We equip hotels. At night one person often staffs the desk, and carrying towels, water and parcels to rooms leaves it empty.
We need an indoor hotel delivery robot: loaded at the desk, it takes the lift by radio and hands the goods over at the guest's door.

1. Volume is 2,000 a year. The factory cost aim is 3,500 euros each, tools apart.
2. Two compartments, locked separately and opened by the robot. Each carries 10 kg and takes a box of 230 × 200 × 140 mm.
3. A compartment opens within 6 s and presses a trapped hand with no more than 100 N. Locked, it withstands a 200 N pull. Without power, staff can free the goods with hand tools. Spills stay inside and wipe out.
4. It passes a 600 mm gap and turns on the spot within a 600 mm circle. Height is at most 1,100 mm, empty mass at most 60 kg.
5. Fully loaded, it does 1.2 m/s on carpet, ramps of 1 in 12 and lift sills of 8 mm.
6. It runs 8 hours, then recharges within 8 hours on our existing docks. These have sprung contacts with 15 mm stroke on the centreline, minus at 78 mm and plus at 99 mm above the floor, 29.4 V and 8 A, with an infrared beacon at about 180 mm.
7. It notices people, luggage, tabletops and descending stairs, and stops when it touches something while creeping. A large stop control halts it within 0.8 m from full speed. Switched off, it can be pushed, and rolls down the ramp at no more than 1 m/s.
8. Each hotel chain gets its own body colour from one stock of covers, and a 220 × 400 mm field for notices.
9. One technician changes the battery on site with hand tools.
10. We are a sheet-metal and assembly shop: two fitters, hand tools, no welding. Our moulder takes pieces up to 700 mm long and 300 mm deep.

The designer's answer:

**What the corridor and the load ask**

1. Load cases. I allow 52 kg empty and 72 kg loaded. On a 1 in 12 ramp the loaded robot needs 72 × 9.81 × 0.083 = 59 N of push. Stopping at 2 m/s² takes 144 N on the level and about 203 N down the ramp.

2. Round base, drive wheels on its middle axis. It then turns about its own centre. Wheels 150 mm further back, with castors only in front, would sweep a radius of 150 + 254.5 = 404.5 mm, an 809 mm circle. Here the farthest point is the rear frame's corner, at √(146² + 227²) = 270 mm, so the circle is 540 mm.

**Grip, sills and staying upright**

3. Two 140 mm hub servo motors, direct drive. At 205 rpm they give 1.5 m/s. Rated torque of 5 N m gives 2 × 5 / 0.07 = 143 N; the 9 N m peak gives 257 N. Geared motors would add parts and cost. Relays and resistors slow the unpowered motors, but can't hold them on a ramp.

4. Each wheel slides vertically on two posts. On a 100 mm swing arm pivoted at axle height, peak torque would shift the wheel's load by 9 / 0.1 = 90 N. Ball bushings on 12.7 mm hardened posts avoid that. Two 2 N/mm springs squeezed 32 mm give 128 N; motor and arm add about 30 N. The empty robot thus has 316 N on its drive wheels and, at a friction of 0.6, 190 N of grip. The springs carry less than the robot's 510 N, so the castors stay down. Cellular helper springs lead payload to the wheels. If two wheels carried all 72 kg, each post would see 353 × 48 / 2 = 8.5 N m, or about 45 MPa just above its shoulder, where it is bored; a blow from a sill may double that.

5. Five castors of 65 mm. For an 8 mm sill such a wheel needs a push of 0.87 times its load; a 50 mm wheel needs 1.08 times. The front three are rigid. The fifth stands 185 mm forward, under an open drawer; even with its trail turned inward it supports at 165 mm, against 122 mm for the front pair. The rear two are sprung, so the body settles on its drive wheels, and stand 171 mm back against tipping on ramps.

6. Heavy things low. The chassis is a 9.53 mm steel plate with the battery sunk through it. The cabin's side walls, shelf and roof are 1.9 mm aluminium.

**Compartments that open themselves**

7. Drawers, not doors. A door as wide as the 328 mm front would swing that far into the corridor, and the guest would reach into a deep box. A drawer runs out 250 mm and shows its contents from above. Only one opens at a time, to limit tipping.

8. Rack and pinion. A fine lead screw would lock against a guest's push. The back-drivable gear motor gives 0.28 N m on a 9 mm pitch radius: 31 N and 56 mm/s, so 250 mm takes about 4.5 s. Current is limited to twice that force, 62 N. The slides are rated at 25 kg, for 10 kg of goods and under 3 kg of drawer.

9. The motor swings in a cradle. On a fixed bracket, drawer sag would press on the teeth. A spring instead holds the pinion's hub against a rail on the rack with about 30 N, over 2.3 mm of height either way. The motor's bearings take 100 N.

10. Sprung solenoid locks stay shut without power. The bolt holds 500 N. At a 200 N pull the 4.76 mm steel stop tab sees 200 × 38 / 73.6 = 103 MPa at its lower screw hole. The release knob lies behind the rear skin.

11. Bins are closed tubs, screwed from below into blind bosses. Between these the floor is 227 mm wide.

**Seeing and touching**

12. The main laser scanner stands in a slot between base and cabin, where it sees forward and past both sides. On the head it would miss luggage. Side pods hold small scanners that sweep upright planes for steps and tabletops; a depth camera looks down from the brow.

13. A hollow safety band leads the base by 4.5 mm and switches after 1 mm. From 0.1 m/s, braking at 2 m/s² takes 2.5 mm of the 3.5 mm left.

14. The stop key is 92 × 76 mm, on the back. It cuts the drawers and tells the driver to brake: 1.5² / (2 × 2) = 0.56 m, in 0.75 s. A timer cuts the drive supply after 1.0 s and changes the motors to their resistors after 1.24 s.

**Energy and the dock**

15. Consumption is 94 W, so 8 hours at nine tenths discharge need 836 Wh. A 25.2 V, 35 Ah pack holds 882 Wh. Brass strips sit at the dock's heights. The band stands 5.5 mm further out than they do, within the contacts' stroke.

**Covers for many colours**

16. Moulded ABS, 3 mm. Vacuum-formed covers need cheaper tools, but also hand trimming and glued-on bosses, too much for two fitters at this volume. A one-piece skirt would be about 313 mm deep in the mould, over the limit; two halves are about 250 mm each. The cabin is split into shallow skins, at most about 600 mm long against the moulder's 700 mm.

17. Coloured film on the cabin skins gives each chain its colour without moulding or painting new stock. A 252 × 458 mm rear panel takes notices.

**Making**

- Chassis, castor bridges, trays, floor: laser-cut steel, zinc-plated, tapped where thick enough.
- Walls, shelf, brackets: 1.9 mm sheet, cut and bent, with clinch nuts because it is too thin to tap. Tabs and screws replace welds.
- Suspension arms: milled aluminium. Posts, spring caps and pillars: turned.
- Shells, bins, racks: moulded with draft. Bosses for inserts stand in thinned skin to avoid sink marks; hollow pegs set the seams.
- Diffusers and moulded windows: PC. Flat panels: cut acrylic.
- Pinions: hobbed brass. Springs: coiled. Foam: die-cut.
- One side wall, castor bridge and safety band each serve both sides or ends, to save cost.
- Bought: motors, castors, bushings, slides, locks, battery, sensors, computers, screen.

**Assembly and service**

1. Castors, posts and wheel units go on the chassis, then strap and battery.
2. Pillars, electronics tray and scanner deck follow. The dock leads are screwed to the strips on the bench, then the skirts go on.
3. Cabin floor with the lower drive, right and back walls, shelf, roof, left wall, slides.
4. Light bar, cabin board, screen, side skins, head cover, drawers; the rear skin last.
5. Motor leads have slack loops and pass the tray through grommets. The trunk, the network cable and the lower drawer's lead run behind the bins. Plugs are keyed or labelled.
6. The notice panel peels off to reach the rear skin's four screws. The rear hatch is prised off to unplug the battery, which drops out below with its tray.

**Check against the brief**

- Cost: not costed. Shared parts, film and weld-free sheet serve it; the changes asked for below add to it. It must be priced before release.
- Volume: 2,000 a year is 8 a working day, so two fitters have 2 working hours between them for each robot. That this is enough isn't shown; assembly must be timed, and units bought in ready-built if it takes longer.
- Compartments: the box fits (265 × 227 mm of floor, at least 164 mm deep), but with its 230 mm side fore and aft it must be tilted to come out past the light bar or the brow; 10 kg each is within the slides' rating.
- Opening: about 4.5 s at full speed; the drawer creeps over the last 9 mm or so, so the whole time is to be tested. Hand force: 62 N from the motor; the inertia peak is to be tested.
- 200 N pull: tab met by calculation, 103 MPa against a yield of 235 MPa; the rest of the path, from the drawer front's inserts to the lock's seat, is to be tested.
- Release without power: met, with a hex key for the rear skin's screws. Spills: met up to the rim.
- Gap and circle: met, 509 and 540 mm. Height: met, 971 mm. Mass: 52 kg estimated, to be weighed.
- Speed and ramp: met by calculation, 1.5 m/s and 143 N against 59 N plus about 35 / 1.2 = 29 N of rolling on carpet; grip at the ramp's foot, where the drive wheels hang lower and press less, is to be tested. The loaded robot should tip backward only at about 13.5°, to be tested.
- Sill: not shown. From rest each drive wheel may need 353 × 0.0325 = 11.5 N m, over its 9 N m peak, so a run-up must help; its speed is to be worked out and tested.
- Running time: 882 × 0.9 / 94 = 8.4 h by calculation, but not met once brakes and ballast are added: 8 hours leave only 882 × 0.9 / 8 − 94 = 5 W to hold the brakes open and roll the extra mass. A larger battery must make up part of the ballast. Recharge: the present pack's 31.5 Ah at 5.7 A, with the electronics on, takes 5.5 h plus the final taper; to be tested with the larger one.
- Dock heights: met, strips at 78 and 99 mm, beacon receiver at 179 mm.
- Obstacle sensing: to be tested. Touch stop: only 1 mm, or 10 ms, remains for reaction; to be tested. If that is too short, it must creep at 0.05 m/s, which leaves about 57 ms.
- Stop distance: 0.56 m by calculation; down the ramp it needs more than rated torque and 203 / 0.6 = 338 N on the drive wheels. What they keep as the body pitches forward is to be worked out and tested; too little means a lower speed limit there. There it also fails to stay put: with the supply cut, it rolls on at up to 0.7 m/s. With ballast up to the mass limit it pulls downhill with 80 × 9.81 × 0.083 = 65 N, so each drive wheel needs a sprung holding brake of over 65 × 0.07 / 2 = 2.3 N m, set by the stop key and freed by hand for pushing; this adds cost.
- Unpowered rolling, with the brakes freed: an estimated 87 N per m/s gives 65 / 87 = 0.75 m/s, to be tested. Pushing at 0.5 m/s takes 87 × 0.5 = 44 N besides rolling resistance.
- Colour and notices: met.
- Battery change: not met yet. It takes four screws, but the robot must be raised or laid down, and at 52 kg that is too much for one technician; a hand-cranked lifting stand must come with it, to be tested.

Still open: the corners of head and rear frame reach beyond the safety band; touches there are read from wheel current and the inertial sensor. Unless tests prove that this stops the robot in time, those corners need contact strips of their own.

Two points I don't accept. The stop key sits low, 394 mm up, and only at the back, out of reach of a guest at the drawers; a second stop button is needed on top of the head, in series with it. Leaning on a loaded open drawer with an estimated 175 N tips the robot. The 509 mm base has room to grow in the 600 mm gap and circle, so it must widen and take the front castors further out; how far, and with how much ballast within the 60 kg limit, is to be worked out and tested under a leaning adult. The model that follows has neither these changes nor the brakes, larger battery and lifting stand yet; all of them hold up its release.

design.py (build123d, millimetres) builds the pieces and their assembly, and ends with product, the parts list, where each made piece names the folder of its shop programs. Its other words: bodies: what moves as one, the first standing still; joins: how the copies of a body hold; joints: a tree, each at 0 in the pose drawn; stops: copies that meet at the end of a range; couples: gears, screws, belts and cables; followers: pushed along until they touch; rolls: how it runs on the floor; springs: their two ends; order: each copy with the way it comes from, and how far; show: about six seconds of the product at work; along: threaded on before the wire is fixed; carries: the load of its use; yearly: how many are made in a year; spec: the ratings, loads, sizes and flows of such a product; drives: what moves each axis; tools: tool points with their payload; harnesses: wires and cables with their ends, holds and runs, cut to length. Part 1 of 4:

FILE: design.py
"""Hotel delivery robot: a round differential-drive base under a cabin with two powered drawers.

The front is -y. Shells and frame plates that occur once have their origin on the floor, on the robot's axis.
"""
import functools
import math

from build123d import *


UP, DOWN, RIGHT, LEFT, BACK, FRONT = (0, 0, 1), (0, 0, -1), (1, 0, 0), (-1, 0, 0), (0, 1, 0), (0, -1, 0)
SIDES = (1, -1)  # right, left

# Stock and fasteners
WALL, SEAM, GAP, DRAFT = 3, 1, 2, 1  # moulded wall, fixed seam, gap round a drawer front, degrees
THIN, MEDIUM, THICK, HEAVY, SLAB = 1.9, 3.04, 4.76, 6.35, 9.53  # sheet and plate
BEND_RADIUS = {THIN: THIN, 2: 2, MEDIUM: MEDIUM}  # inside
PANE = 2  # acrylic sheet
CLEAR = {3: 3.4, 4: 4.5, 6: 6.6, 2.9: 3.8, 4.2: 5.2}  # clearance holes by thread
CLINCH = {3: (4.2, 6.3, 1.5), 4: (5.4, 7.9, 2)}  # self-clinching nuts by thread: hole, body, height
BOSS, SMALL_BOSS = (8.4, 3.3), (5.8, 2.3)  # outside and pilot, for tapping screws 4.2 and 2.9
INSERT, INSERT_BOSS, BOSS_FLOOR, SHELL_HOLE = (4, 6), 7, 2.2, 3.8  # M3 heat-set insert; outside of its boss; the skin under and round the boss; its screw's hole in the frame
PEG, PEG_WALL, PEG_TIP, PEG_HOLE, PEG_SLOT = 9, 1.4, 4, 9.3, 11  # a shell hangs by two hollow pegs in a hole and a slot, which set its seams
STANDOFF, BOARD = 15, 1.6
CABLE_HOLE, PLUG_HOLE, CABLE_WINDOW = 24, 35, (104, 26, 10)  # a motor's plug passes the grommet in a PLUG_HOLE
PANE_PLAY = 0.25

# Base shell
BASE_R, CREASE_Z = 250, 243
SKIRT_R, SKIRT_Z, LIP_R = 247, 35, 240
EDGE_R, EDGE_Z, EDGE = 246.5, 52, (16, 8)  # the band round the foot is a safety edge: its seat, its middle, its height and thickness
EDGE_WALL, EDGE_LEAD_X = 1.2, 60  # it is hollow, leads the skirt by 4.5 and switches after 1
LAP, LAP_Z, LAP_FINGERS = 6, (68, 280), (95, 160, 225)  # the front skirt's tongue lies behind the rear skirt's edge, and fingers back it
NECK_R, NECK_Z = 236, 348
SLOT_Z, SLOT_TOP, SLOT_END, SLOT_BEVEL, LEDGE_R = 296, 329, 48, (8, 1.4), 210
HATCHES = {-1: (178, 176, 191), 1: (298, 182, 203)}  # front and rear: width, height, height of the middle
HATCH_CORNER, HATCH_LAND = 14, 24
STUD_HOLE, STUD_WELL, STUD_SEAT, STUD_NECK, STUD_BALL = 6.4, 10.4, 5.5, 3.6, 4.8  # ball studs that snap into grommets
DOCK_WINDOW, DOCK_WINDOW_Z = (136, 30, 6), 170
POWER_KEY_Z, POWER_KEY_Y = 133, 248
CONTACT, CONTACT_ZS, CONTACT_Y, CONTACT_PITCH = (52, 11, 9), (78, 99), 240, 36
CONTACT_CHAMFER, CONTACT_THREAD, TERMINAL = 1, 6, (6, 5)
GRIP, GRIP_Z, GRIP_Y = (112, 60, 8), 334, 229
GRIP_FIELD, GRIP_FIELD_Z = (92, 32, 5), 326

# Cabin: z, half width, front, back, fullness of the front and of the back half (2 is a circle)
CABIN_ROWS = [(320, 242, -242, 242, 2, 2), (360, 233, -233, 233, 2.05, 2.05), (400, 223, -223, 222, 2.35, 2.25), (450, 211, -210, 207, 3, 2.8),
              (500, 200, -197, 195, 3.9, 3.6), (570, 189, -183, 183, 5.8, 5), (640, 185, -175, 178, 7.6, 6), (715, 187, -171, 180, 8, 6),
              (790, 192, -169, 185, 8, 6), (880, 196, -166, 191, 8, 6), (980, 201, -163, 198, 8, 6)]
FRONT_X, REAR_X, SILL_Z = 165, 152, 362  # seams
LIP, LIP_T, LIP_PLAY, LIP_ZS = 7, 1.8, 0.6, ((354, 618), (656, 940))  # a side skin's lip reaches behind the rear skin, under and over the light strip
FRONT_TOP = [(FRONT_X, 851), (70, 868), (58, 854), (0, 858)]  # upper edge of the upper drawer front
BROW_X, BROW_Y, BROW_Z = 150, -122, 879
STRIP_Z, STRIP_H, GROOVE = 637, 26, 5.5
EYE, EYE_RING, EYE_WINDOW, EYE_Y = (150, 54, 6), (116, 46, 10), (96, 32, 8), -178  # ovals: from tip to tip, height, radius that blunts the tips
NOSE_Y, NOSE_Z, NOSE_X, NOSE_TILT, NOSE_BLEND = -185, 888, 64, 30, 5
NOSE_WINDOW, NOSE_WINDOW_Z = (100, 12, 3), 877
POSTER_X, POSTER_FOOT, POSTER_LEAN = 146, (227, 440), 3
POSTER, POSTER_Z = (252, 458, 4), 691
FRAME_HOLE, FRAME_HOLE_AT = 3, (202, 452)
STOP_KEY, STOP_Z, STOP_Y, STOP_FACE, STOP_TRAVEL = (92, 76, 14), 394, 204, 236, 4
STOP_RIM = STOP_Y + STOP_TRAVEL + 1  # under a blow on its corner the key's rim lands on the floor of its pocket
STOP_TAIL = (8, 28)  # the switch's stem runs on through the contact block, so that a push on the key's corner doesn't jam it

# Pods
POD_AT, POD_LEAN = (193.6, -15, 826), 2.7  # the centre of the round end, on the skin
POD_R, POD_FLARE, POD_OUT = 54, 66, 49
POD_ROOF = ((243, -15, 866), (1, -0.22, 0.84))  # a point and the normal of the slanted face
POD_SLOT, POD_SLOT_Z, POD_SLOT_CORNER = (214, 233), 836, 6
POD_LENS, POD_LENS_Z = (80, 16), 892
POD_SEAT, POD_SEAT_IN = 198, 189

# Head
HEAD_ROW = (200, -165, 199, 8, 6.5)
RIM, RIM_H = ((-165, 912), (65, 946)), 7  # the lower edge rises between these, then runs level
TOP_Z, SHOULDER, HEAD_BLEND = 971, 0.19, 60  # the side facets rise by SHOULDER a millimetre
SCREEN_AT, SCREEN_TILT, SCREEN_LIT, SCREEN_GLASS, SCREEN_CASE = (0, -9, 954), 7, (199, 112), (216, 124), (235, 143, 7)  # 9 inch 16:9 panel under its touch glass
SKY_WINDOW, SKY_Y, SKY_Z = (168, 52), 129, 966
CARD_PAD, CARD_PAD_AT = (44, 86, 6), (161, 0)
SPEAKER_AT, GRILLE_PITCH = (136, 108), 8
MIC_Y, MIC_PITCH, MIC_PORT = -127, 35, 2
GASKET, GASKET_W, GASKET_GAP, GASKET_OPENING = 5, 5, 3.2, (220, 128, 3)  # soft foam between the screen's case and the cover: free, wide, squeezed
MEMBRANE, MIC_ARRAY = (44, 44, 4), (120, 12, 7)

# Running gear
CHASSIS_R, CHASSIS_Z = 234, 38
CHASSIS_TOP = CHASSIS_Z + SLAB
WHEEL_D, WHEEL_W, TRACK = 140, 46, 380
AXLE_D, AXLE_FLATS, AXLE_L, AXLE_Z, AXLE_SEAT = 15, 13, 70, WHEEL_D / 2, 12.8
# Each wheel's arm rides up and down on two posts, so that driving and braking don't change the wheel's load.
ARM_X, ARM_W, ARM_H, ARM_L, RIDE = 142, 31.75, 25.4, 132, 12
ARM_Z = AXLE_Z + AXLE_FLATS / 2 - AXLE_SEAT + ARM_H / 2
LEAD_IN, CAP_PITCH, AXLE_SLOT = 0.5, 34, AXLE_D + 0.1
POST_D, POST_L, POST_Y, POST_HOLE, BUFFER = 12.7, 104.5, 50, 14, (22, 4.2)
HELPER = (19, 25)  # cellular springs of 40 N/mm just touch the empty robot's bushings, and lead the payload to the wheels
POST_SPIGOT, SPIGOT_PLAY = (10, 9), 0.04  # in a reamed hole of the chassis: it sets the wheel's toe
WASHER = (17, 3)  # DIN 7349; it bridges the spigot's hole
BUSH, BUSH_BORE, BUSH_FLOOR = (22.23, 60.3), 22.3, 3  # long linear ball bushing for a 1/2 inch shaft, bonded down to a shoulder
SPRING_D, SPRING_WIRE, SPRING_COILS, SPRING_FREE, SPRING_FITTED = 28, 2.2, 7, 100, 68  # two of 2 N/mm: with its own weight 158 N on each wheel of the empty robot
SPRING_Z = ARM_Z + ARM_H / 2
CAP_D, CAP_T, CAP_SPIGOT = 31, 4, 22.6
CAP_CUP = (HELPER[0] + 0.4, HELPER[1] - RIDE)  # it holds the helper spring, and its rim is the upper stop
CAP_L = SPRING_Z + SPRING_FITTED - CHASSIS_TOP - POST_L
# Four castors stand as far out as they can swivel inside the skirt; a fifth in the middle of the front bears an open drawer.
# The front three are rigid. The rear two are sprung: soft enough for the body to settle on its wheels, which then grip over a sill,
# and far enough back to keep the loaded robot upright on 10 degrees when they have swung in under it.
CASTOR_AT = {-1: (119, 142), 1: (70, 171)}  # front and rear pair
NOSE_CASTOR_Y, CASTOR_H, CASTOR_D, CASTOR_TRAIL, CASTOR_HOLES = 185, 86, 65, 20, 48
SPRUNG_H, SWING_AT, SWING = CHASSIS_TOP + 45, (20, 0, -50), (-3, 17)  # the sprung castor: its height, the pivot of its arm, and its swing, 2 down and 12 up
CASTOR_SPRING, CASTOR_SPRINGS = (13, 2.3, 40), [(-11, k * 21.5, -52) for k in SIDES]  # outside, wire and fitted length; their feet
BRIDGE_OUTLINE = [(36, 218), (100, 205), (150, 177), (195, 131), (184, 78), (160, 78), (85, 110)]  # its right half
BRIDGE_PILLAR_L, BRIDGE_THREAD = CASTOR_H - CHASSIS_TOP, 12
CASTOR_ROOM = CASTOR_TRAIL + CASTOR_D / 2 + 3
BATTERY, BATTERY_FOAM, BATTERY_PAD, BATTERY_PAD_SIZE = (150, 170, 115), 6, 4.1, (130, 44, 4)  # the pad free and squeezed
BATTERY_TOP, BATTERY_PLAY, VOLTS = CHASSIS_Z + BATTERY[2], 1, 25.2

# Decks and what stands on them
PILLAR_AT, PILLAR_AF, PILLAR_L, STUD_L, SPACER_L, THREAD_DEPTH = (100, 80), 15.875, 120, 25, round(SPRUNG_H - CHASSIS_TOP), 15
TRAY_TOP = CHASSIS_TOP + PILLAR_L + THICK
DECK_TOP = TRAY_TOP + PILLAR_L + THIN
DECK_BACK, DECK_RIM = 150, 12  # the deck's rear edge is turned up, and keeps what is spilt off the power board
FLOOR_Z = DECK_TOP + SPACER_L
FLOOR_TOP = FLOOR_Z + MEDIUM
SCANNER_Y, SCANNER_Z = -194, 260
DRIVER, COMPUTER, COMPUTER_Y = (130, 97, 31), (130, 100, 42), -135
POWER_BOARD, POWER_BOARD_Y = (200, 90), 142
DOCK_SENSOR_Y, FAN_AT = 212, (168, 55)
MOTOR_HOLE_X, BATTERY_HOLE, TRUNK_HOLE = 99, (-60, 70), (72, 180)

# Cabin frame and drawers; a drawer's heights count from the plate under it
LEVELS = (FLOOR_TOP, FLOOR_TOP + 291)
WALL_X, WALL_Y, BACK_Y, ROOF_Z, LEDGE_Z, RAIL_Y = 163, 138, 150, 902, 940, -150
TRAVEL, SLIDE_L, SLIDE_T, SLIDE_Y, SLIDE_Z = 250, 300, 12.7, -149, 60
CABINET_HOLES, DRAWER_HOLES = (37, 261), (35, 265)
CARRIER_X, CARRIER_Y, CARRIER_Z = WALL_X - SLIDE_T, (-150, 143), 38
BIN, BIN_Y, BIN_HEIGHTS, BIN_WALL, BIN_FEET = (278, 270, 20), -2, (216, 170), 2.5, 3
MODULE, TEETH, BACKLASH, RACK_TEETH, RACK_W = 1, 18, 0.15, 86, 9
PINION_Y, PINION_Z, PINION_HUB, PINION_W, SHAFT_D = -118, 18, (15, 10), 8, 6
MOTOR_X, PINION_X, SHAFT_L, SET_SCREW_AT = 76, 100, 21, 7  # PINION_X is the face of the hub, which looks away from the motor
# The motor swings in a cradle, and a spring presses the pinion's hub with 30 N on a rail of the rack. So the teeth stay MESH_PLAY off their
# pitch line, wherever the drawer hangs within 2.3 of its height.
MESH_PLAY, RAIL_X, RAIL_W, RAIL_RAMP = 0.15, 11.5, 3, (10, 3)
CRADLE_X, CRADLE_Y, CRADLE_TOP, CRADLE_SWING = (32, MOTOR_X + THIN), (-101, -44), 35, 2
HINGE_Y, HINGE_Z, HINGE_D, HINGE_PLAY, HEEL_Y = -52, 23, 5, 0.3, -22
CLIP = (4, 9, 0.7)  # DIN 6799: groove, outside, thickness
MESH_SPRING, MESH_SPRING_AT, SPRING_GUIDE = (11, 1.3, 10, 48), (65, -92), (7.1, 12)  # outside, wire, coils, free length
MESH_SPRING_FITTED = CRADLE_TOP - 2 * THIN
GEARBOX, MOTOR_CAN, MOTOR_PILOT, MOTOR_HOLES = (28, 36), (24.4, 30), 14, 15.6  # diameter and length; pilot; square of the four M3
RACK_X = PINION_X - PINION_HUB[1] - PINION_W / 2
STOP_X, OPEN_STOP_Z, BUMPER = 112, 17, (12, 7)
OPEN_STOP_Y = CARRIER_Y[1] - TRAVEL - BUMPER[1]
LOCK, LOCK_AT, BOLT_D, BOLT_Z, BOLT_STROKE = (44, 20, 22), (96, 138), 9, 14, 8  # its bolt stands 6 deep in front of the shut drawer's stop tab
PLATE_TAB, TAB_PLAY = 70, 0.3  # shelf and roof plate lie by a tab in each side wall
DRAWER_BOARD, DRAWER_BOARD_AT, HALL_AT = (60, 44), (-80, -105), (15, -16)
CABIN_BOARD, CABIN_BOARD_Z = (140, 90), 780
LIGHT_BOARD, LIGHT_BOARD_Y, LIGHT_PLUG_X = (270, 18), -158, -35
CAMERA_AT = (0, -157, 879)  # the middle of the depth camera's foot
HEAD_COMPUTER, HEAD_COMPUTER_Y, BRIDGE_Z = (110, 100, 20), 45, 949
SCREEN_PLANE = Plane(SCREEN_AT, RIGHT, UP).rotated((SCREEN_TILT, 0, 0))
SCREEN_BACK = WALL + GASKET_GAP + SCREEN_CASE[2]
CAMERA_PLANE = Plane(CAMERA_AT, RIGHT, UP).rotated((NOSE_TILT, 0, 0))


def pair(x, y, z):
    return [(x, y, z), (-x, y, z)]


def four(x, y, z, about=(0, 0)):
    return [(about[0] + i * x, about[1] + k * y, z) for i in SIDES for k in SIDES]


def both(points):
    """Points of the right side, then their mirror images."""
    return [(side * x, y, z) for side in SIDES for x, y, z in points]


def raised(points, level):
    return [(x, y, z + level) for x, y, z in points]


# Screw patterns, each point under a head
CASTORS = {f"{name} {hand}": (side * CASTOR_AT[end][0], end * CASTOR_AT[end][1], z) for end, name, z in ((-1, "front", CASTOR_H), (1, "rear", SPRUNG_H)) for side, hand in zip(SIDES, ("right", "left"))}
CASTORS["front middle"] = (0, -NOSE_CASTOR_Y, CASTOR_H)
BRIDGE_SCREWS = [p for x, y in ((183, 126), (172, 88)) for p in pair(x, -y, CASTOR_H + HEAVY) + pair(x, y, SPRUNG_H + HEAVY)]
POST_SCREWS = four(ARM_X, POST_Y, CHASSIS_Z)
STRAP_SCREWS = four(93, 13, CHASSIS_TOP + THIN)
BATTERY_SCREWS = four(90, 40, CHASSIS_Z - MEDIUM)
SKIRT_SCREWS = {end: [*pair(x, end * y, SKIRT_Z), *pair(200, end * 90, SKIRT_Z)] for end, x, y in ((1, 20, 220), (-1, 76, 208))}
LEDGE_SCREWS = {-1: pair(120, -156, DECK_TOP + WALL), 1: pair(172, 96, DECK_TOP + WALL)}
HATCH_STUDS = {end: [(i * (w / 2 - 13), end * y, z + k * (h / 2 - 16)) for i in SIDES for k in SIDES] for (end, (w, h, z)), y in zip(HATCHES.items(), (215, 184))}
CONTACT_SCREWS = [p for z in CONTACT_ZS for p in pair(CONTACT_PITCH / 2, CONTACT_Y - WALL, z)]
TERMINAL_SCREWS = [(0, CONTACT_Y - TERMINAL[1], z) for z in CONTACT_ZS]
DRIVER_SCREWS = four(DRIVER[0] / 2 + 7, 35, TRAY_TOP + 2)
COMPUTER_SCREWS = four(COMPUTER[0] / 2 + 7, 40, TRAY_TOP + 2, (0, COMPUTER_Y))
FAN_SCREWS = [(FAN_AT[0] + k * 25, FAN_AT[1] - k * 25, TRAY_TOP + 15) for k in SIDES]
DOCK_SENSOR_SCREWS = pair(36, DOCK_SENSOR_Y, TRAY_TOP + 2)
POWER_BOARD_HOLES = [*four(POWER_BOARD[0] / 2 - 5, POWER_BOARD[1] / 2 - 5, 3.2), (8, 40, 3.2), (31, -37.5, 3.2)]  # the last two stand by the middle sockets
POWER_POSTS = [(x, POWER_BOARD_Y + y, TRAY_TOP) for x, y, _ in POWER_BOARD_HOLES]
SCANNER_SCREWS = four(20, 20, SCANNER_Z - THIN, (0, SCANNER_Y))
CRADLE_SCREWS = four(50, 7, DECK_TOP, (0, SCANNER_Y + 13))
COLLAR_SCREWS = [(214 * math.cos(math.radians(a)), -214 * math.sin(math.radians(a)), FLOOR_TOP) for a in (15, 90, 165)]
SILL_SCREWS = pair(70, -185, FLOOR_TOP + 2.5)
WALL_FOOT_SCREWS = [(WALL_X + 18, y, FLOOR_TOP + THIN) for y in (-95, 0, 95)]
BACK_FOOT_SCREWS = pair(118, BACK_Y + 19, FLOOR_TOP + THIN)
PLATE_TOPS = (LEVELS[1], ROOF_Z)  # shelf, roof plate
WALL_SCREWS = [(WALL_X + THIN, y, z - 14) for z in PLATE_TOPS for y in (-80, 80)]
BACK_SCREWS = [p for z in PLATE_TOPS for p in pair(70, BACK_Y + THIN, z - 14)]
RAIL_SCREWS = [(WALL_X + THIN, -130, STRIP_Z + k * 6) for k in SIDES]
CABINET_SCREWS = [(WALL_X - 1, SLIDE_Y + y, SLIDE_Z) for y in CABINET_HOLES]
RUNNER_SCREWS = [(CARRIER_X + 1, SLIDE_Y + y, SLIDE_Z) for y in DRAWER_HOLES]
FRONT_SCREWS = [p for z in (70, 198) for p in pair(135, CARRIER_Y[0] + THIN, z)]
FRONT_PEGS = pair(135, CARRIER_Y[0] + THIN, 165)
BIN_SCREWS = four(118, 105, CARRIER_Z, (0, BIN_Y))
RACK_SCREWS = [(RACK_X, y, CARRIER_Z + THIN) for y in (-115, 5, 125)]
TAB_SCREWS = [(STOP_X, CARRIER_Y[1] + THICK, CARRIER_Z + z) for z in (14, 27)]
GEARBOX_SCREWS = [(MOTOR_X + THIN, y, z) for y, z, _ in four(MOTOR_HOLES / 2, MOTOR_HOLES / 2, 0, (PINION_Y, PINION_Z))]
BRACKET_NUTS = [(x, -97, THIN) for x in (92, 126)]
BRACKET_SCREWS = [*BRACKET_NUTS, (*MESH_SPRING_AT, THIN)]  # the third goes into the spring's guide
LOCK_SCREWS = [(LOCK_AT[0] - x, LOCK_AT[1] - 17, 2) for x in (8, 36)]
DRAWER_POSTS = [(DRAWER_BOARD_AT[0] + k * (DRAWER_BOARD[0] / 2 - 5), DRAWER_BOARD_AT[1], 0) for k in SIDES]
CABIN_POSTS = [(x, BACK_Y + THIN, CABIN_BOARD_Z + z) for x, z, _ in four(CABIN_BOARD[0] / 2 - 5, CABIN_BOARD[1] / 2 - 5, 0)]
LIGHT_BAR_SCREWS = pair(144, RAIL_Y + THIN, STRIP_Z)
LIGHT_BOARD_SCREWS = pair(75, LIGHT_BOARD_Y, STRIP_Z)
READER_SCREWS = pair(14, RAIL_Y, STRIP_Z)
CAMERA_SCREWS = [tuple(CAMERA_PLANE.from_local_coords(p)) for p in pair(22.5, 0, -THIN)]
SCREEN_SCREWS = [tuple(SCREEN_PLANE.from_local_coords(p)) for p in four(37.5, 37.5, -SCREEN_BACK - THIN)]  # VESA 75
HEAD_COMPUTER_SCREWS = four(40, HEAD_COMPUTER[1] / 2 + 6, ROOF_Z + 2, (0, HEAD_COMPUTER_Y))
STAND_FOOT_SCREWS = pair(35, -98, ROOF_Z + THIN)
STAND_BACK_SCREWS = pair(35, BACK_Y + THIN, 921)
SKY_CAMERA_Y = SKY_Y - 6
SKY_CAMERA_SCREWS = pair(14, SKY_CAMERA_Y, BRIDGE_Z + 2)
SPEAKER_SCREWS = [(side * SPEAKER_AT[0] + k * 16.5, SPEAKER_AT[1] + k * 16.5, BRIDGE_Z + 2) for side in SIDES for k in SIDES]
SKIN_SCREWS = [(WALL_X, y, z) for z in (470, 585, 850) for y in (-110, 110)]
SKIN_PEGS = [(WALL_X, -110, z) for z in (760, 560)]
POD_WELL = 18
POD_SCREWS = [(POD_SEAT + POD_WELL, -47, 860), (POD_SEAT + POD_WELL, 17, 876)]
POD_SCANNER_Z, POD_HOLE_Z = 814, 858
POD_SCANNER_SCREWS = [(POD_SEAT_IN, POD_AT[1] + k * 14, POD_SCANNER_Z) for k in SIDES]
BROW_SCREWS, BROW_PEGS = pair(125, -WALL_Y + THIN, ROOF_Z - 31), pair(105, -WALL_Y + THIN, ROOF_Z - 15)
HEAD_SCREWS = [*pair(125, -112, ROOF_Z - THIN), *pair(130, BACK_Y + 20, LEDGE_Z - THIN)]
HEAD_PEGS = pair(145, -116, ROOF_Z - THIN)
REAR_SCREWS = [p for z in (490, 870) for p in pair(112, BACK_Y + THIN + 2.5, z)]
REAR_PEGS, REAR_PEG = [(112, BACK_Y, z) for z in (835, 525)], 13
STOOD_OFF = [*raised(FRONT_SCREWS[:2], LEVELS[0]), *SKIN_SCREWS[:2], *HEAD_SCREWS[:2]]  # here the skin is far, and a standoff keeps the boss short
TAPE_HOLE_Y = 90
TRAY_GROMMETS = [*pair(MOTOR_HOLE_X, 0, TRAY_TOP), (*BATTERY_HOLE, TRAY_TOP)]
FLOOR_GROMMETS = pair(*TRUNK_HOLE, FLOOR_TOP)
CABLE_WINDOWS = [(-42, BACK_Y, level + 20) for level in LEVELS]


# ---------------------------------------------------------------- features that many pieces share

def block(x0, x1, y0, y1, z0, z1):
    return Solid.make_box(abs(x1 - x0), abs(y1 - y0), abs(z1 - z0), Plane((min(x0, x1), min(y0, y1), min(z0, z1))))


def rod(at, way, d, length, draft=0, start=0):
    """A cylinder that begins `start` along `way` from `at`; with draft it widens along the way."""
    plane = Plane(Vector(at) + Vector(way) * start, z_dir=way)
    if draft:
        return Solid.make_cone(d / 2, d / 2 + length * math.tan(math.radians(draft)), length, plane)
    return Solid.make_cylinder(d / 2, length, plane)


def drill(points, way, d, reach=12):
    """Holes in the piece being built, `reach` to each side of the points."""
    add([rod(p, way, d, 2 * reach, start=-reach) for p in points], mode=Mode.SUBTRACT)


def facing(at, way):
    """The plane at `at` that looks along `way`; its x is level."""
    return Plane(at, BACK if abs(way[0]) == 1 else RIGHT, way)


def pad(at, way, size, length, grow=0, draft=DRAFT):
    """A rounded rectangle (width, height, corner) that narrows along `way`."""
    with BuildPart() as body:
        with BuildSketch(facing(at, way)):
            RectangleRounded(size[0] + 2 * grow, size[1] + 2 * grow, size[2] + grow)
        extrude(amount=length, taper=draft)
    return body.part


def prism(plane, points, start, end, draft=0):
    with BuildPart() as body:
        with BuildSketch(plane.offset(start)):
            Polygon(*points, align=None)
        extrude(amount=end - start, dir=plane.z_dir, taper=draft)
    return body.part


def faceted(body, facets, inset):
    """What is left of a body under planes (point, outward normal), each moved in by `inset`."""
    for at, normal in facets:
        body = body.split(Plane(at, z_dir=normal).offset(-inset), Keep.BOTTOM)
    return body


def to_wall(at, way, start, form):
    """How far the inside of a shell lies beyond `start`."""
    return min(d for hit, _ in form(WALL).find_intersection_points(Axis(at, way)) if (d := (hit - Vector(at)).dot(Vector(way))) > start) - start


def bosses(points, way, grip, form):
    """Bosses for tapping screws 2.9, from `grip` beyond each head to the wall of a shell, cored down to that wall."""
    for p in points:
        depth = to_wall(p, way, grip, form)
        add(rod(p, way, SMALL_BOSS[0], depth + 8, 0.6, grip) & form(WALL / 2))
        add(rod(p, way, SMALL_BOSS[1], depth - 0.8, -0.55, grip), mode=Mode.SUBTRACT)


def tubes(seats, way, form, outside, bore, tip=0):
    """Thin-walled tubes from a show skin to seats (point, start). The skin is thinned in and round each, so that its root leaves no sink mark."""
    reliefs, walls = [], []
    for p, start in seats:
        long, lean = to_wall(p, way, start, form) + 12, math.tan(math.radians(0.55))
        straight = 0 if tip else INSERT[1] + 0.5
        mouth = [(bore / 2 + 0.7, 0), (outside / 2, tip)] if tip else [(outside / 2, 0)]
        section = [(bore / 2, 0), *mouth, (outside / 2 + (long - tip) * lean, long), (bore / 2 - (long - straight) * lean, long)] + [(bore / 2, straight)] * (not tip)
        walls.append(facing(p, way).offset(start) * turned(section) & form(WALL / 2))
        reliefs.append(rod(p, way, outside + 5, long, -DRAFT, start) & form(BOSS_FLOOR))
    add(reliefs, mode=Mode.SUBTRACT)
    add(walls)


def boss_start(screw, grip):
    return grip + STANDOFF * (screw in STOOD_OFF)


def insert_bosses(points, way, grip, form):
    tubes([(p, boss_start(p, grip)) for p in points], way, form, INSERT_BOSS, INSERT[0])


def pegs(points, way, form):
    """Pegs with a lead-in, whose tips stand PEG_TIP through the sheet."""
    tubes([(p, -PEG_TIP) for p in points], way, form, PEG, PEG - 2 * PEG_WALL, 2.5)


def wells(points, way, length, within, bore, hole):
    """Sunk cups with a screw hole in a 2.5 floor; the points lie on the floor, and `way` leads out of the cup."""
    for p in points:
        add(rod(p, way, bore + 4.6, length, DRAFT, -2.5) & within)
        add(rod(p, way, bore, length, DRAFT), mode=Mode.SUBTRACT)
    drill(points, way, hole, 3)


def oval(size, grow=0):
    """Two arcs with blunted tips."""
    width, height, tip = size
    radius = (width ** 2 + height ** 2) / (4 * height)
    with BuildSketch() as shape:
        with Locations((0, height / 2 - radius)):
            Circle(radius + grow)
        with Locations((0, radius - height / 2)):
            Circle(radius + grow, mode=Mode.INTERSECT)
        fillet(shape.vertices(), tip + grow)
    return shape.sketch


# ---------------------------------------------------------------- base shell

def base_radius(z):
    return BASE_R + (NECK_R - BASE_R) * (z - CREASE_Z) / (NECK_Z - CREASE_Z)


def base_profile(inset, ledge=False):
    """With `ledge` it turns in as the floor of the scanner slot."""
    top = [(base_radius(SLOT_Z) - inset, SLOT_Z - inset), (LEDGE_R - 20, SLOT_Z + 5 - inset)] if ledge else [(base_radius(NECK_Z + 40) - inset, NECK_Z + 40)]
    with BuildSketch() as profile:
        Polygon((0, SKIRT_Z - 2 + inset), (CHASSIS_R - 16, SKIRT_Z - 2 + inset), (SKIRT_R - inset, SKIRT_Z + 1 + inset), (BASE_R - inset, CREASE_Z), *top, (0, top[-1][1]), align=None)
        for z, radius in [(SKIRT_Z + 1 + inset, 7), (CREASE_Z, 60)] + [(SLOT_Z - inset, 8)] * ledge:
            fillet(profile.vertices().sort_by_distance((BASE_R, z, 0))[0], radius - inset)
    return profile.sketch


@functools.cache
def base(inset, ledge=False):
    with BuildPart() as body:
        revolve(Plane.XZ * base_profile(inset, ledge), Axis.Z)
    return body.part


def hatch_zone(end, grow, draft=DRAFT):
    width, height, z = HATCHES[end]
    return pad((0, end * (BASE_R + 1), z), (0, -end, 0), (width, height, HATCH_CORNER), 75, grow, draft)


def edge_groove():
    """The seat of the safety edge, with sides at 45 degrees."""
    high = EDGE[0] / 2 + 0.3
    return turned([(EDGE_R, EDGE_Z - high), (EDGE_R + WALL, EDGE_Z - high - WALL), (EDGE_R + WALL, EDGE_Z + high + WALL), (EDGE_R, EDGE_Z + high)])


def lap(outer, inner, grow=0):
    """A blade at both seams of the skirts, between two depths under the skin; it narrows toward the rear."""
    with BuildPart() as blades:
        with BuildSketch(Plane.XZ.offset(SEAM)):
            add(base_profile(outer) - base_profile(inner))
            with Locations((0, sum(LAP_Z) / 2)):
                Rectangle(3 * BASE_R, LAP_Z[1] - LAP_Z[0] + 2 * grow, mode=Mode.INTERSECT)
        extrude(amount=-LAP - SEAM - grow, taper=DRAFT)
        mirror(about=Plane.YZ)
    return blades.part


def edge_lead(end):
    return end * EDGE_LEAD_X, end * math.sqrt(EDGE_R ** 2 - EDGE_LEAD_X ** 2), EDGE_Z + 2


def skirt_fixings(end, form):
    """The sunk seats of a hatch and of the safety edge, and the forked tabs that slide under the chassis and over the scanner deck."""
    width, height, z = HATCHES[end]
    add((pad((0, end * 170, z), (0, end, 0), (width, height, HATCH_CORNER), 85, 1.6, -DRAFT) & form(WALL / 2)) - base(WALL + 2.6))
    add(hatch_zone(end, 0) - base(WALL + 0.3), mode=Mode.SUBTRACT)
    add(pad((0, end * BASE_R, z), (0, -end, 0), (width - 2 * HATCH_LAND, height - 14, 8), 75), mode=Mode.SUBTRACT)
    wells([(x, y + end * 2.5, z) for x, y, z in HATCH_STUDS[end]], (0, end, 0), 36, base(WALL + 1.4), STUD_WELL, STUD_HOLE)
    add(edge_groove(), mode=Mode.SUBTRACT)
    drill([edge_lead(end)], BACK, 8)
    for (x, y, z), low in [(p, SKIRT_Z) for p in SKIRT_SCREWS[end]] + [(p, DECK_TOP) for p in LEDGE_SCREWS[end]]:
        seat, away, plate = (low + WALL, -1, CHASSIS_R) if low == SKIRT_Z else (low, 1, LEDGE_R - 1)  # flat where it lies on the plate, drafted elsewhere
        flat = math.sqrt(plate ** 2 - (abs(x) - 7) ** 2) - abs(y) - 3
        section = [(-6, 0), (flat, 0), (96, (flat - 96) / 100), (96, WALL + 0.96), (-6, WALL - 0.06)]
        tab = prism(Plane.YZ, [(y + end * u, seat + away * v) for u, v in section], x - 10, x + 10) & pad((x, y - end * 6, low), (0, end, 0), (13, 20, 1), 102, draft=-0.6)
        add(tab & (rod((0, 0, 0), UP, 2 * LIP_R + 6, 50) if low == SKIRT_Z else form(WALL / 2)))
        add([rod((x, y, low), UP, CLEAR[4], WALL), block(x - CLEAR[4] / 2, x + CLEAR[4] / 2, y - end * 8, y, low, low + WALL)], mode=Mode.SUBTRACT)


def make_front_skirt():
    with BuildPart() as skirt:
        add(base(0, True) - base(WALL, True))
        add(block(-300, 300, -300, -SEAM / 2, 0, 400), mode=Mode.INTERSECT)
        add([rod((0, 0, 0), UP, 2 * LIP_R, 60), rod((0, 0, 250), UP, 2 * LEDGE_R, 80)], mode=Mode.SUBTRACT)
        add([rod((0, SCANNER_Y, 280), UP, 62, 40), block(-31, 31, SCANNER_Y, 0, 280, 320)], mode=Mode.SUBTRACT)  # round the scanner
        skirt_fixings(-1, lambda inset: base(inset, True))
        add(lap(WALL / 2 + 0.2, WALL - 0.05))
    return skirt.part


def contact_zone(z, grow):
    return pad((0, BASE_R, z), FRONT, (CONTACT[0], CONTACT[1], CONTACT[1] / 2 - 0.2), BASE_R - CONTACT_Y, grow)


def slot_ends():
    with BuildPart() as ends:
        with BuildSketch(Plane.YZ) as outline:
            Polygon((-5, SLOT_Z + 0.6), (SLOT_END, SLOT_Z + 2), (SLOT_END, SLOT_TOP - 1), (-5, SLOT_TOP), align=None)
            fillet(outline.vertices().group_by(Axis.X)[-1], 14)
        extrude(amount=BASE_R + 5, both=True)
    return ends.part


def make_rear_skirt():
    with BuildPart() as skirt:
        add(base(0) - base(WALL))
        add(block(-300, 300, SEAM / 2, 300, 0, NECK_Z), mode=Mode.INTERSECT)
        add([rod((0, 0, 0), UP, 2 * LIP_R, 60), slot_ends()], mode=Mode.SUBTRACT)
        skin = skirt.faces().filter_by(GeomType.CONE).filter_by_position(Axis.Z, CREASE_Z, NECK_Z).sort_by(SortBy.AREA)[-1]
        chamfer(skin.edges().filter_by_position(Axis.Z, SLOT_Z, SLOT_TOP), *SLOT_BEVEL, reference=skin)
        for side in SIDES:  # the slot's floor runs on to its ends
            add((pad((side * (LEDGE_R + 20), SEAM / 2, SLOT_Z - 0.3), BACK, (40, 1.6, 0.4), 130, draft=-0.6) & base(WALL * 2 / 3)) - slot_ends())
            add([pad((side * (SKIRT_R - 1), SEAM / 2, z), BACK, (10, 1.2, 0.3), 70, draft=-0.55) & base(WALL / 2) for z in LAP_FINGERS])
        add(lap(WALL / 2, WALL + 0.15, 1), mode=Mode.SUBTRACT)
        add(pad((0, GRIP_Y - WALL, GRIP_Z), BACK, GRIP, 20, 2.2, -DRAFT) & base(WALL / 2) & block(-99, 99, 0, 300, 0, NECK_Z))  # finger recess under the stop key
        add(pad((0, BASE_R, GRIP_Z), FRONT, GRIP, BASE_R - GRIP_Y), mode=Mode.SUBTRACT)
        field = (0, GRIP_Y - 0.7, GRIP_FIELD_Z)
        add(pad(field, BACK, GRIP_FIELD, 1, 1.2, -10) - pad(field, BACK, GRIP_FIELD, 1, 0, 10), mode=Mode.SUBTRACT)  # the seam round its field
        skirt_fixings(1, base)
        for z in CONTACT_ZS:  # pockets of the charging strips
            add(pad((0, CONTACT_Y - WALL, z), BACK, (CONTACT[0], CONTACT[1], 5), 10, 2.4, -DRAFT) & base(WALL / 2))
            add(contact_zone(z, 0.35), mode=Mode.SUBTRACT)
        drill(CONTACT_SCREWS, BACK, CLEAR[3])
        drill(TERMINAL_SCREWS, BACK, TERMINAL[0] + 1)
    return skirt.part


def hatch_panel(end):
    add((hatch_zone(end, -0.8) & base(0)) - base(WALL))
    bosses(HATCH_STUDS[end], (0, end, 0), STUD_SEAT, base)


def make_front_hatch():
    with BuildPart() as hatch:
        hatch_panel(-1)
    return hatch.part


def dock_zone(grow):
    return pad((0, 225, DOCK_WINDOW_Z), BACK, DOCK_WINDOW, 30, grow)


def make_rear_hatch():
    with BuildPart() as hatch:
        hatch_panel(1)
        add(dock_zone(PANE_PLAY), mode=Mode.SUBTRACT)
        key = (0, POWER_KEY_Y, POWER_KEY_Z)
        add(rod(key, BACK, 24, 2.5, start=-3.5))  # flat seats for the power key and its nut
        add(rod(key, BACK, 19, 3), mode=Mode.SUBTRACT)
        drill([key], BACK, 16.2)  # 16 mm panel hole
    return hatch.part


def make_dock_window():
    with BuildPart() as window:
        add(dock_zone(0) & base(0.2))
        add(dock_zone(3) & base(WALL + 0.1))  # bonding flange
        add(base(WALL + 1.3), mode=Mode.SUBTRACT)
    return window.part


@functools.cache
def collar_body(inset):
    with BuildPart() as body:
        add(rod((0, 0, SLOT_TOP + inset), UP, 2 * (NECK_R + 0.5 - inset), 60, DRAFT))
        fillet(body.edges().sort_by(Axis.Z)[0], 5 - inset)
    return body.part


def make_collar():
    with BuildPart() as collar:
        add(collar_body(0) - collar_body(WALL))
        add(block(-300, 300, -300, -SEAM / 2, 0, NECK_Z), mode=Mode.INTERSECT)
        add(rod((0, 0, 0), UP, 2 * LEDGE_R - 20, 400), mode=Mode.SUBTRACT)
        bosses(COLLAR_SCREWS, DOWN, MEDIUM, collar_body)
        add([rod(p, DOWN, SMALL_BOSS[1], 8, start=MEDIUM) for p in COLLAR_SCREWS], mode=Mode.SUBTRACT)
    return collar.part


# ---------------------------------------------------------------- cabin shell

def squircle(z, half, front, back, full_front, full_back, inset):
    """The cabin's outline at one height, `inset` inside the skin."""
    middle, depth, points = (front + back) / 2, (back - front) / 2, []
    for k in range(56):
        u, v = -math.sin(k * math.tau / 56), math.cos(k * math.tau / 56)
        n = full_back if v > 0 else full_front
        r = (abs(u) ** n + abs(v) ** n) ** (-1 / n)
        normal = Vector(math.copysign(abs(u) ** (n - 1), u) / half, math.copysign(abs(v) ** (n - 1), v) / depth).normalized()
        points.append(Vector(half * r * u, middle + depth * r * v, z) - normal * inset)
    step = Vector(points[1].X, 0, 0)
    return Wire([Edge.make_spline([*points, points[0]], [step, step], parameters=list(range(57)), scale=False)])


@functools.cache
def cabin(inset):
    return Solid.make_loft([squircle(*row, inset) for row in CABIN_ROWS])


def layer(outer, inner, zone):
    """What lies in a zone between two depths under the cabin's skin."""
    return (zone & cabin(outer)) - cabin(inner)


def rim_z(y):
    (y0, z0), (y1, z1) = RIM
    return z0 + (z1 - z0) * (min(y, y1) - y0) / (y1 - y0)


def above_rim(lift):
    return prism(Plane.YZ, [*[(y, rim_z(y) + lift) for y in (-300, RIM[1][0], 300)], (300, 1100), (-300, 1100)], -300, 300)


def side_zone(short=0):
    """The right side between the front and the rear seam."""
    return prism(Plane.XY, [(FRONT_X + GAP / 2 + short, -260), (300, -260), (300, 260), (REAR_X + SEAM + short, 260), (REAR_X + SEAM + short, 0), (FRONT_X + GAP / 2 + short, 0)], NECK_Z + SEAM, 975)


def band(height, draft=0.6):
    """The light strip's band on the right side, opening outward."""
    lean = 45 * math.tan(math.radians(draft))
    return prism(Plane.XZ, [(140, STRIP_Z - height / 2 + lean), (230, STRIP_Z - height / 2 - lean), (230, STRIP_Z + height / 2 + lean), (140, STRIP_Z + height / 2 - lean)], -250, 250)


def mirrored(piece):
    with BuildPart() as other:
        add(piece.mirror(Plane.YZ))
    return other.part


def rear_lip(low, high):
    """It runs straight inward from the inner edge of the right skin's rear seam."""
    x, stations = REAR_X + SEAM, 9
    with BuildPart() as lip:
        for k in range(stations + 1):
            z = low + (high - low) * k / stations
            y = to_wall((x, 0, z), BACK, 0, cabin) + 0.2
            face = y - LIP_PLAY
            with BuildSketch(Plane.XY.offset(z)):
                Polygon((x - LIP, face + 0.2 - LIP_T), (x + LIP, face - LIP_T), (x + LIP, y + 0.1), (x + 0.1, y), (x - 0.7, face), (x - LIP, face - 0.1), align=None)
        loft()
    return lip.part & cabin(WALL / 2)


@functools.cache
def make_right_skin():
    with BuildPart() as zone:
        add(side_zone())
        add(prism(Plane.XZ, [(BROW_X, FRONT_TOP[0][1] + 4), (FRONT_X + 5, FRONT_TOP[0][1] + 0.5), (FRONT_X + 5, BROW_Z), (BROW_X, BROW_Z)], 100, 260))  # ear over the drawer's corner
        add([above_rim(-SEAM / 2), block(0, 300, -300, BROW_Y, BROW_Z, 1000)], mode=Mode.SUBTRACT)
    with BuildPart() as skin:
        add(zone.part & cabin(0))
        add(cabin(WALL) - (band(STRIP_H + 5, -0.6) - cabin(GROOVE + 2.5)), mode=Mode.SUBTRACT)
        add(band(STRIP_H) - cabin(GROOVE), mode=Mode.SUBTRACT)  # groove of the light strip
        add([rear_lip(*span) for span in LIP_ZS])
        insert_bosses(SKIN_SCREWS, RIGHT, THIN, cabin)
        pegs(SKIN_PEGS, RIGHT, cabin)
        wells(POD_SCREWS, LEFT, POD_WELL + 8, side_zone() - cabin(WALL / 2), 10, CLEAR[3])
        add([rod(p, RIGHT, 7.5, POD_SEAT - p[0]) for p in POD_SCANNER_SCREWS])  # seats of the pod's scanner
        add(pad((POD_SEAT - 3, POD_AT[1], POD_LENS_Z - 2), RIGHT, (44, 12, 2), 2.5))  # seat of the pod's lamp
        drill(POD_SCANNER_SCREWS, RIGHT, CLEAR[3])
        drill([(POD_SEAT, POD_AT[1], POD_HOLE_Z)], RIGHT, CABLE_HOLE)
        add(pad((190, TAPE_HOLE_Y, STRIP_Z), LEFT, (26, 14, 4), 22), mode=Mode.SUBTRACT)  # for the tape's leads
    return skin.part


def make_left_skin():
    return mirrored(make_right_skin())


@functools.cache
def make_right_diffuser():
    with BuildPart() as diffuser:
        add(layer(-0.5, GROOVE - 0.4, band(STRIP_H - 0.4) & side_zone()))
        add(band(STRIP_H - 5, -0.6) & cabin(2), mode=Mode.SUBTRACT)
    return diffuser.part


def make_left_diffuser():
    return mirrored(make_right_diffuser())


@functools.cache
def make_right_led_tape():
    with BuildPart() as tape:
        add(layer(GROOVE - 2, GROOVE - 0.1, band(10, 0) & side_zone(2)))
    return tape.part


def make_left_led_tape():
    return mirrored(make_right_led_tape())


def light_bar_outline(grow, ends):
    with BuildSketch() as outline:
        Rectangle(2 * ends, STRIP_H + 2 * grow)
        add(oval(EYE, grow))
    return outline.sketch


def drawer_front(outline, level):
    with BuildPart() as zone:
        add(prism(Plane.XZ, outline, 100, 260))
        extrude(facing((0, -100, STRIP_Z), FRONT) * light_bar_outline(GAP, 200), 160, mode=Mode.SUBTRACT)
    screws = raised(FRONT_SCREWS, level)
    with BuildPart() as front:
        add(layer(0, WALL, zone.part))
        for x, y, z in screws[::2]:  # a rib beside each pair of bosses
            add(layer(WALL / 2, WALL + 7, prism(Plane.YZ, [(-150, z - 20.5), (-240, z - 21.4), (-240, z - 18.6), (-150, z - 19.5)], -x, x)))
        insert_bosses(screws, FRONT, THIN, cabin)
        pegs(raised(FRONT_PEGS, level), FRONT, cabin)
    return front.part


def make_lower_front():
    x = FRONT_X - GAP / 2
    return drawer_front([(-x, SILL_Z + GAP), (x, SILL_Z + GAP), (x, STRIP_Z), (-x, STRIP_Z)], LEVELS[0])


def front_top(lift):
    """The seam over the upper drawer, from right to left."""
    half = [(min(x, FRONT_X - GAP / 2), z + lift) for x, z in FRONT_TOP]
    return half + [(-x, z) for x, z in half[-2::-1]]


def make_upper_front():
    x = FRONT_X - GAP / 2
    return drawer_front([(-x, STRIP_Z), (x, STRIP_Z), *front_top(-GAP / 2)], LEVELS[1])


@functools.cache
def sill_body(inset):
    return rod((0, 0, NECK_Z - 30), UP, 2 * (NECK_R + 6.5 - inset), SILL_Z - NECK_Z + 30 - inset, -12.7)


def make_sill():
    with BuildPart() as sill:
        add(sill_body(0) - sill_body(WALL))
        add(block(-FRONT_X, FRONT_X, -300, RAIL_Y, NECK_Z + SEAM, 400), mode=Mode.INTERSECT)
        wells(SILL_SCREWS, UP, 25, sill_body(WALL / 2), 10, CLEAR[4])
    return sill.part


@functools.cache
def light_bar_body(inset):
    with BuildPart() as body:
        for y, grow in ((RAIL_Y - 2 + inset, 0), (RAIL_Y - 42, -0.7)):
            with BuildSketch(facing((0, y, STRIP_Z), FRONT)):
                add(light_bar_outline(grow - inset, FRONT_X + grow - inset))
        loft(ruled=True)
        add(cabin(inset - 0.5), mode=Mode.INTERSECT)
        for y, grow in ((EYE_Y + 10, 2), (EYE_Y + inset * 1.8, -1)):  # the lit ring round the oval window
            with BuildSketch(facing((0, y, STRIP_Z), FRONT)):
                add(oval(EYE_RING, grow - inset))
        loft(ruled=True)
    return body.part


def make_light_bar():
    with BuildPart() as bar:
        add(light_bar_body(0) - light_bar_body(2.2))
        extrude(facing((0, EYE_Y, STRIP_Z), BACK) * oval(EYE_WINDOW, 0.3), 1.5, mode=Mode.SUBTRACT)
        drill([(0, EYE_Y, STRIP_Z)], BACK, 18)
        bosses(LIGHT_BAR_SCREWS, FRONT, THIN, lambda inset: cabin(inset - 1.3))
        bosses(LIGHT_BOARD_SCREWS, FRONT, BOARD, lambda inset: cabin(inset - 1.3))
    return bar.part


def make_oval_window():
    with BuildPart() as window:
        extrude(oval(EYE_WINDOW), PANE)
    return window.part


NOSE_CHIN = ((0, NOSE_Y, NOSE_Z), (0, -math.cos(math.radians(NOSE_TILT)), -math.sin(math.radians(NOSE_TILT))))


@functools.cache
def brow_body(inset):
    """The top of the cabin's front with the nose of the depth camera."""
    cheeks = [((side * NOSE_X, NOSE_Y, NOSE_Z), (side, -1, lean)) for side in SIDES for lean in (0.85, -1.2)]
    with BuildPart() as nose:
        add(faceted(block(-120, 120, -200, -150, 820, 950), [((0, NOSE_Y, NOSE_Z), (0, -1, 0.6)), NOSE_CHIN, *cheeks], inset))
        fillet([edge for edge in nose.edges() if edge.center().Y < -151], NOSE_BLEND - inset)
    return cabin(inset) + nose.part


def nose_zone(grow):
    return pad((0, -160, NOSE_WINDOW_Z), FRONT, NOSE_WINDOW, 30, grow)


def make_brow():
    seam = front_top(GAP / 2)[1:-1]
    step = [(250, BROW_Z + SEAM), (BROW_X - SEAM, BROW_Z + SEAM), (BROW_X - SEAM, FRONT_TOP[0][1] + 4)]
    zone = prism(Plane.XZ, [(250, 960), *step, *seam, *[(-x, z) for x, z in step[::-1]], (-250, 960)], SEAM - BROW_Y, 250) - above_rim(-SEAM / 2)
    with BuildPart() as brow:
        add((zone & brow_body(0)) - brow_body(WALL))
        add(nose_zone(PANE_PLAY), mode=Mode.SUBTRACT)
        insert_bosses(BROW_SCREWS, FRONT, THIN, cabin)
        pegs(BROW_PEGS, FRONT, cabin)
    return brow.part


def flanged_pane(zone, facet):
    """A pane that fills a window in a flat facet, with a bonding flange behind the wall."""
    with BuildPart() as pane:
        add(faceted(zone(0), [facet], 0.2))
        add(faceted(zone(2), [facet], WALL))
        split(bisect_by=Plane(facet[0], z_dir=facet[1]).offset(-WALL - 1.2), keep=Keep.TOP)
    return pane.part


def make_nose_window():
    return flanged_pane(nose_zone, NOSE_CHIN)


POSTER_FACE = ((0, *POSTER_FOOT), (0, math.cos(math.radians(POSTER_LEAN)), math.sin(math.radians(POSTER_LEAN))))
POSTER_PLANE = facing((0, POSTER_FOOT[0] - (POSTER_Z - POSTER_FOOT[1]) * math.tan(math.radians(POSTER_LEAN)), POSTER_Z), POSTER_FACE[1]).offset(-WALL - 1)


@functools.cache
def rear_body(inset):
    """The back of the cabin with its raised frame and the pocket of the stop key."""
    walls = [((side * POSTER_X, *POSTER_FOOT), (side, 0.025, 0)) for side in SIDES] + [((0, *POSTER_FOOT), (0, 0.05, -1))]
    with BuildPart() as body:
        add(faceted(block(-160, 160, 140, 240, 420, 975), [POSTER_FACE, *walls], inset))
        fillet([e for e in body.edges() if e.center().Y > 141 and e.center().Z < 974], 6 - inset)
        sunk = pad((0, 190, POSTER_Z), BACK, POSTER, 45, 0.4 + inset, -DRAFT)
        add(sunk.split(POSTER_PLANE.offset(-inset), Keep.TOP), mode=Mode.SUBTRACT)
        add(cabin(inset))
        add(pad((0, STOP_Y - inset, STOP_Z), BACK, STOP_KEY, 40, 1 + inset * 0.8, -DRAFT) & block(-99, 99, 0, 300, 0, POSTER_FOOT[1] - 2), mode=Mode.SUBTRACT)
    return body.part

def rear_moulding():
    with BuildPart() as skin:
        add(((block(-REAR_X, REAR_X, 145, 260, NECK_Z + SEAM, RIM[1][1] - SEAM / 2)) & rear_body(0)) - rear_body(WALL))
        behind_panel = block(-150, 150, 100, 240, 450, 930).split(POSTER_PLANE.offset(-1), Keep.BOTTOM)
        wells(REAR_SCREWS, BACK, 80, behind_panel, 13, CLEAR[4])
        for p in REAR_PEGS:  # these are long, and are cored from outside like the wells
            add([rod(p, BACK, REAR_PEG, 80, DRAFT) & behind_panel, rod(p, FRONT, REAR_PEG, PEG_TIP, -15)])
            add(rod(p, BACK, REAR_PEG - 4.6, 85, DRAFT, 2 - PEG_TIP), mode=Mode.SUBTRACT)
        drill([(0, STOP_Y, STOP_Z)], BACK, 22.3)  # IEC 60947-5-1 panel hole
    return skin.part


def make_rear_skin():
    with BuildPart() as skin:
        add(rear_moulding())
        drill(pair(POSTER_X, *FRAME_HOLE_AT), RIGHT, FRAME_HOLE, 5)
    return skin.part


def make_poster_panel():
    with BuildPart() as panel:
        with BuildSketch():
            RectangleRounded(*POSTER)
        extrude(amount=PANE)
    return panel.part


def stop_key_body(inset):
    with BuildPart() as body:
        add(pad((0, 0, -inset), UP, STOP_KEY, STOP_FACE - STOP_RIM, -inset))
        fillet(body.edges().group_by(Axis.Z)[-1], 6 - inset)
    return body.part


def make_stop_key():
    with BuildPart() as key:
        add(stop_key_body(0) - stop_key_body(2.5))
        under = (0, 0, STOP_FACE - STOP_RIM - 2.5)
        add(rod(under, DOWN, 16, 10, -DRAFT))
        add(rod(under, DOWN, 11.6, 10, DRAFT), mode=Mode.SUBTRACT)  # sits on the taper of the switch's stem
    return key.part


# ---------------------------------------------------------------- pods

@functools.cache
def pod_body(inset):
    with BuildSketch() as profile:  # x from the round end's axis, y out from the skin
        Polygon((0, -14), (90, -14), (90, 1.4 - inset), (POD_R - inset, 1.4 - inset), (POD_R - 3.5 - inset, POD_OUT - inset), (0, POD_OUT - inset), align=None)
        fillet(profile.vertices().sort_by_distance((POD_R, 0, 0))[0], 12 + inset)
        fillet(profile.vertices().sort_by_distance((POD_R, POD_OUT, 0))[0], 6 - inset)
        Rectangle(2 * (POD_FLARE + inset), 200, mode=Mode.INTERSECT)
    plane = Plane(POD_AT, FRONT, UP).rotated((0, POD_LEAN, 0))
    half = plane * profile.sketch.face()
    with BuildPart() as body:
        revolve(half, Axis(POD_AT, plane.y_dir), 180)
        extrude([half, half.mirror(Plane(POD_AT, z_dir=BACK))], 140, dir=plane.z_dir)
        split(bisect_by=Plane(POD_ROOF[0], z_dir=POD_ROOF[1]).offset(-inset), keep=Keep.BOTTOM)
        roof = body.faces().filter_by(Plane(POD_ROOF[0], z_dir=POD_ROOF[1]))
        fillet([edge for edge in roof.edges() if edge.center().X > POD_SEAT - 1], 5 - inset)
    return body.part


def pod_slot(grow=0):
    near, far = POD_SLOT[0] - grow, POD_SLOT[1] + grow
    with BuildPart() as slot:
        with BuildSketch(Plane.XZ.offset(-POD_AT[1])) as outline:
            Polygon((near, POD_SLOT_Z), (near - 2, POD_SLOT_Z - 120), (far + 2, POD_SLOT_Z - 120), (far, POD_SLOT_Z), align=None)
            fillet(outline.vertices().group_by(Axis.Y)[-1], POD_SLOT_CORNER)
        extrude(amount=60, both=True)
    return slot.part


def pod_lens_zone(grow):
    half, rise = POD_LENS[0] / 2 + grow, -POD_ROOF[1][1] / POD_ROOF[1][2]
    return prism(Plane.YZ, [(POD_AT[1] + i * half, POD_LENS_Z + i * half * rise + k * (POD_LENS[1] / 2 + grow)) for i, k in ((-1, -1), (1, -1), (1, 1), (-1, 1))], 200, 250, DRAFT)


@functools.cache
def make_right_pod():
    with BuildPart() as pod:
        add(pod_body(0) - pod_body(WALL))
        add(cabin(-0.3), mode=Mode.SUBTRACT)
        add([pod_slot(PANE_PLAY), pod_lens_zone(PANE_PLAY)], mode=Mode.SUBTRACT)
        insert_bosses(POD_SCREWS, RIGHT, 2.5, pod_body)
    return pod.part


def make_left_pod():
    return mirrored(make_right_pod())


def make_pod_visor():
    with BuildPart() as visor:
        add((pod_slot(-0.05) & pod_body(0.6)) - pod_body(2.6))
    return visor.part


def make_right_pod_lens():
    return flanged_pane(pod_lens_zone, POD_ROOF)


def make_left_pod_lens():
    return mirrored(make_right_pod_lens())


# ---------------------------------------------------------------- head

def shoulder(side):
    """The head's sloping side facet."""
    (y0, z0), (y1, z1) = RIM
    return (side * HEAD_ROW[0], y1, z1 + RIM_H), (side * SHOULDER, (z0 - z1) / (y1 - y0), 1)


FOREHEAD = ((0, HEAD_ROW[1], RIM[0][1] + RIM_H + 1), (0, -0.32, 1))
MIC_PLANE = facing((0, MIC_Y, FOREHEAD[0][2] - (MIC_Y - HEAD_ROW[1]) * FOREHEAD[1][1]), FOREHEAD[1]).offset(-WALL)
MIC_PORTS = [((k - 1.5) * MIC_PITCH, 0, 0) for k in range(4)]


@functools.cache
def head_body(inset):
    half, front, back = HEAD_ROW[:3]
    edge = RIM[1][1] + RIM_H
    facets = [(SCREEN_AT, SCREEN_PLANE.z_dir), ((0, 0, TOP_Z), UP), FOREHEAD, ((0, back, edge + 1), (0, 0.5, 1)),
              *[shoulder(side) for side in SIDES], *[((side * half, 0, edge), (side * SHOULDER, 0, 1)) for side in SIDES]]
    with BuildPart() as plan:
        for z, grow in ((890, 2.4), (990, 0.6)):
            with BuildSketch(Plane.XY.offset(z)) as outline:
                with Locations((0, (front + back) / 2)):
                    Rectangle(2 * (half - 1 + grow - inset), back - front + 2 * (grow - inset))
                fillet(outline.vertices().group_by(Axis.Y)[0], 54 + grow - inset)
                fillet(outline.vertices().group_by(Axis.Y)[-1], 66 + grow - inset)
        loft(ruled=True)
    with BuildPart() as body:
        add(faceted(plan.part.solid(), facets, inset))
        edges = [edge for face in body.faces() if face.normal_at().Z > 0.5 for edge in face.edges()]
        fillet([edge for edge in body.edges() if edges.count(edge) == 2], HEAD_BLEND - inset)  # the creases between the facets
    return body.part


def make_head_cover():
    with BuildPart() as cover:
        add((head_body(0) & above_rim(0)) - head_body(WALL))
        sky = (*SKY_WINDOW, SKY_WINDOW[1] / 2 - 0.5)
        add(pad((0, SKY_Y, SKY_Z - 2.5), UP, sky, 10, 2.8, -DRAFT) & head_body(WALL / 2))
        add(pad((0, SKY_Y, SKY_Z), UP, sky, 10, 0.3, -5), mode=Mode.SUBTRACT)
        drill([(0, SKY_CAMERA_Y, SKY_Z)], UP, 20)
        add(pad(SCREEN_AT, UP, (*SCREEN_GLASS, 2), 30, 0.9, 0).moved(Location((0, 0, -15))), mode=Mode.SUBTRACT)
        for side in SIDES:
            at, normal = shoulder(side)
            add(pad((side * CARD_PAD_AT[0], CARD_PAD_AT[1], 920), UP, CARD_PAD, 60, draft=0).split(Plane(at, z_dir=normal).offset(-0.7), Keep.TOP), mode=Mode.SUBTRACT)
            with BuildSketch(Plane.XY.offset(TOP_Z)):
                with Locations((side * SPEAKER_AT[0], SPEAKER_AT[1])):
                    with GridLocations(GRILLE_PITCH, GRILLE_PITCH, 5, 5):
                        Circle(1.6)
            extrude(amount=-20, mode=Mode.SUBTRACT)
        drill([MIC_PLANE.from_local_coords(p) for p in MIC_PORTS], UP, MIC_PORT, 5)
        insert_bosses(HEAD_SCREWS, UP, THIN, head_body)
        pegs(HEAD_PEGS, UP, head_body)
    return cover.part
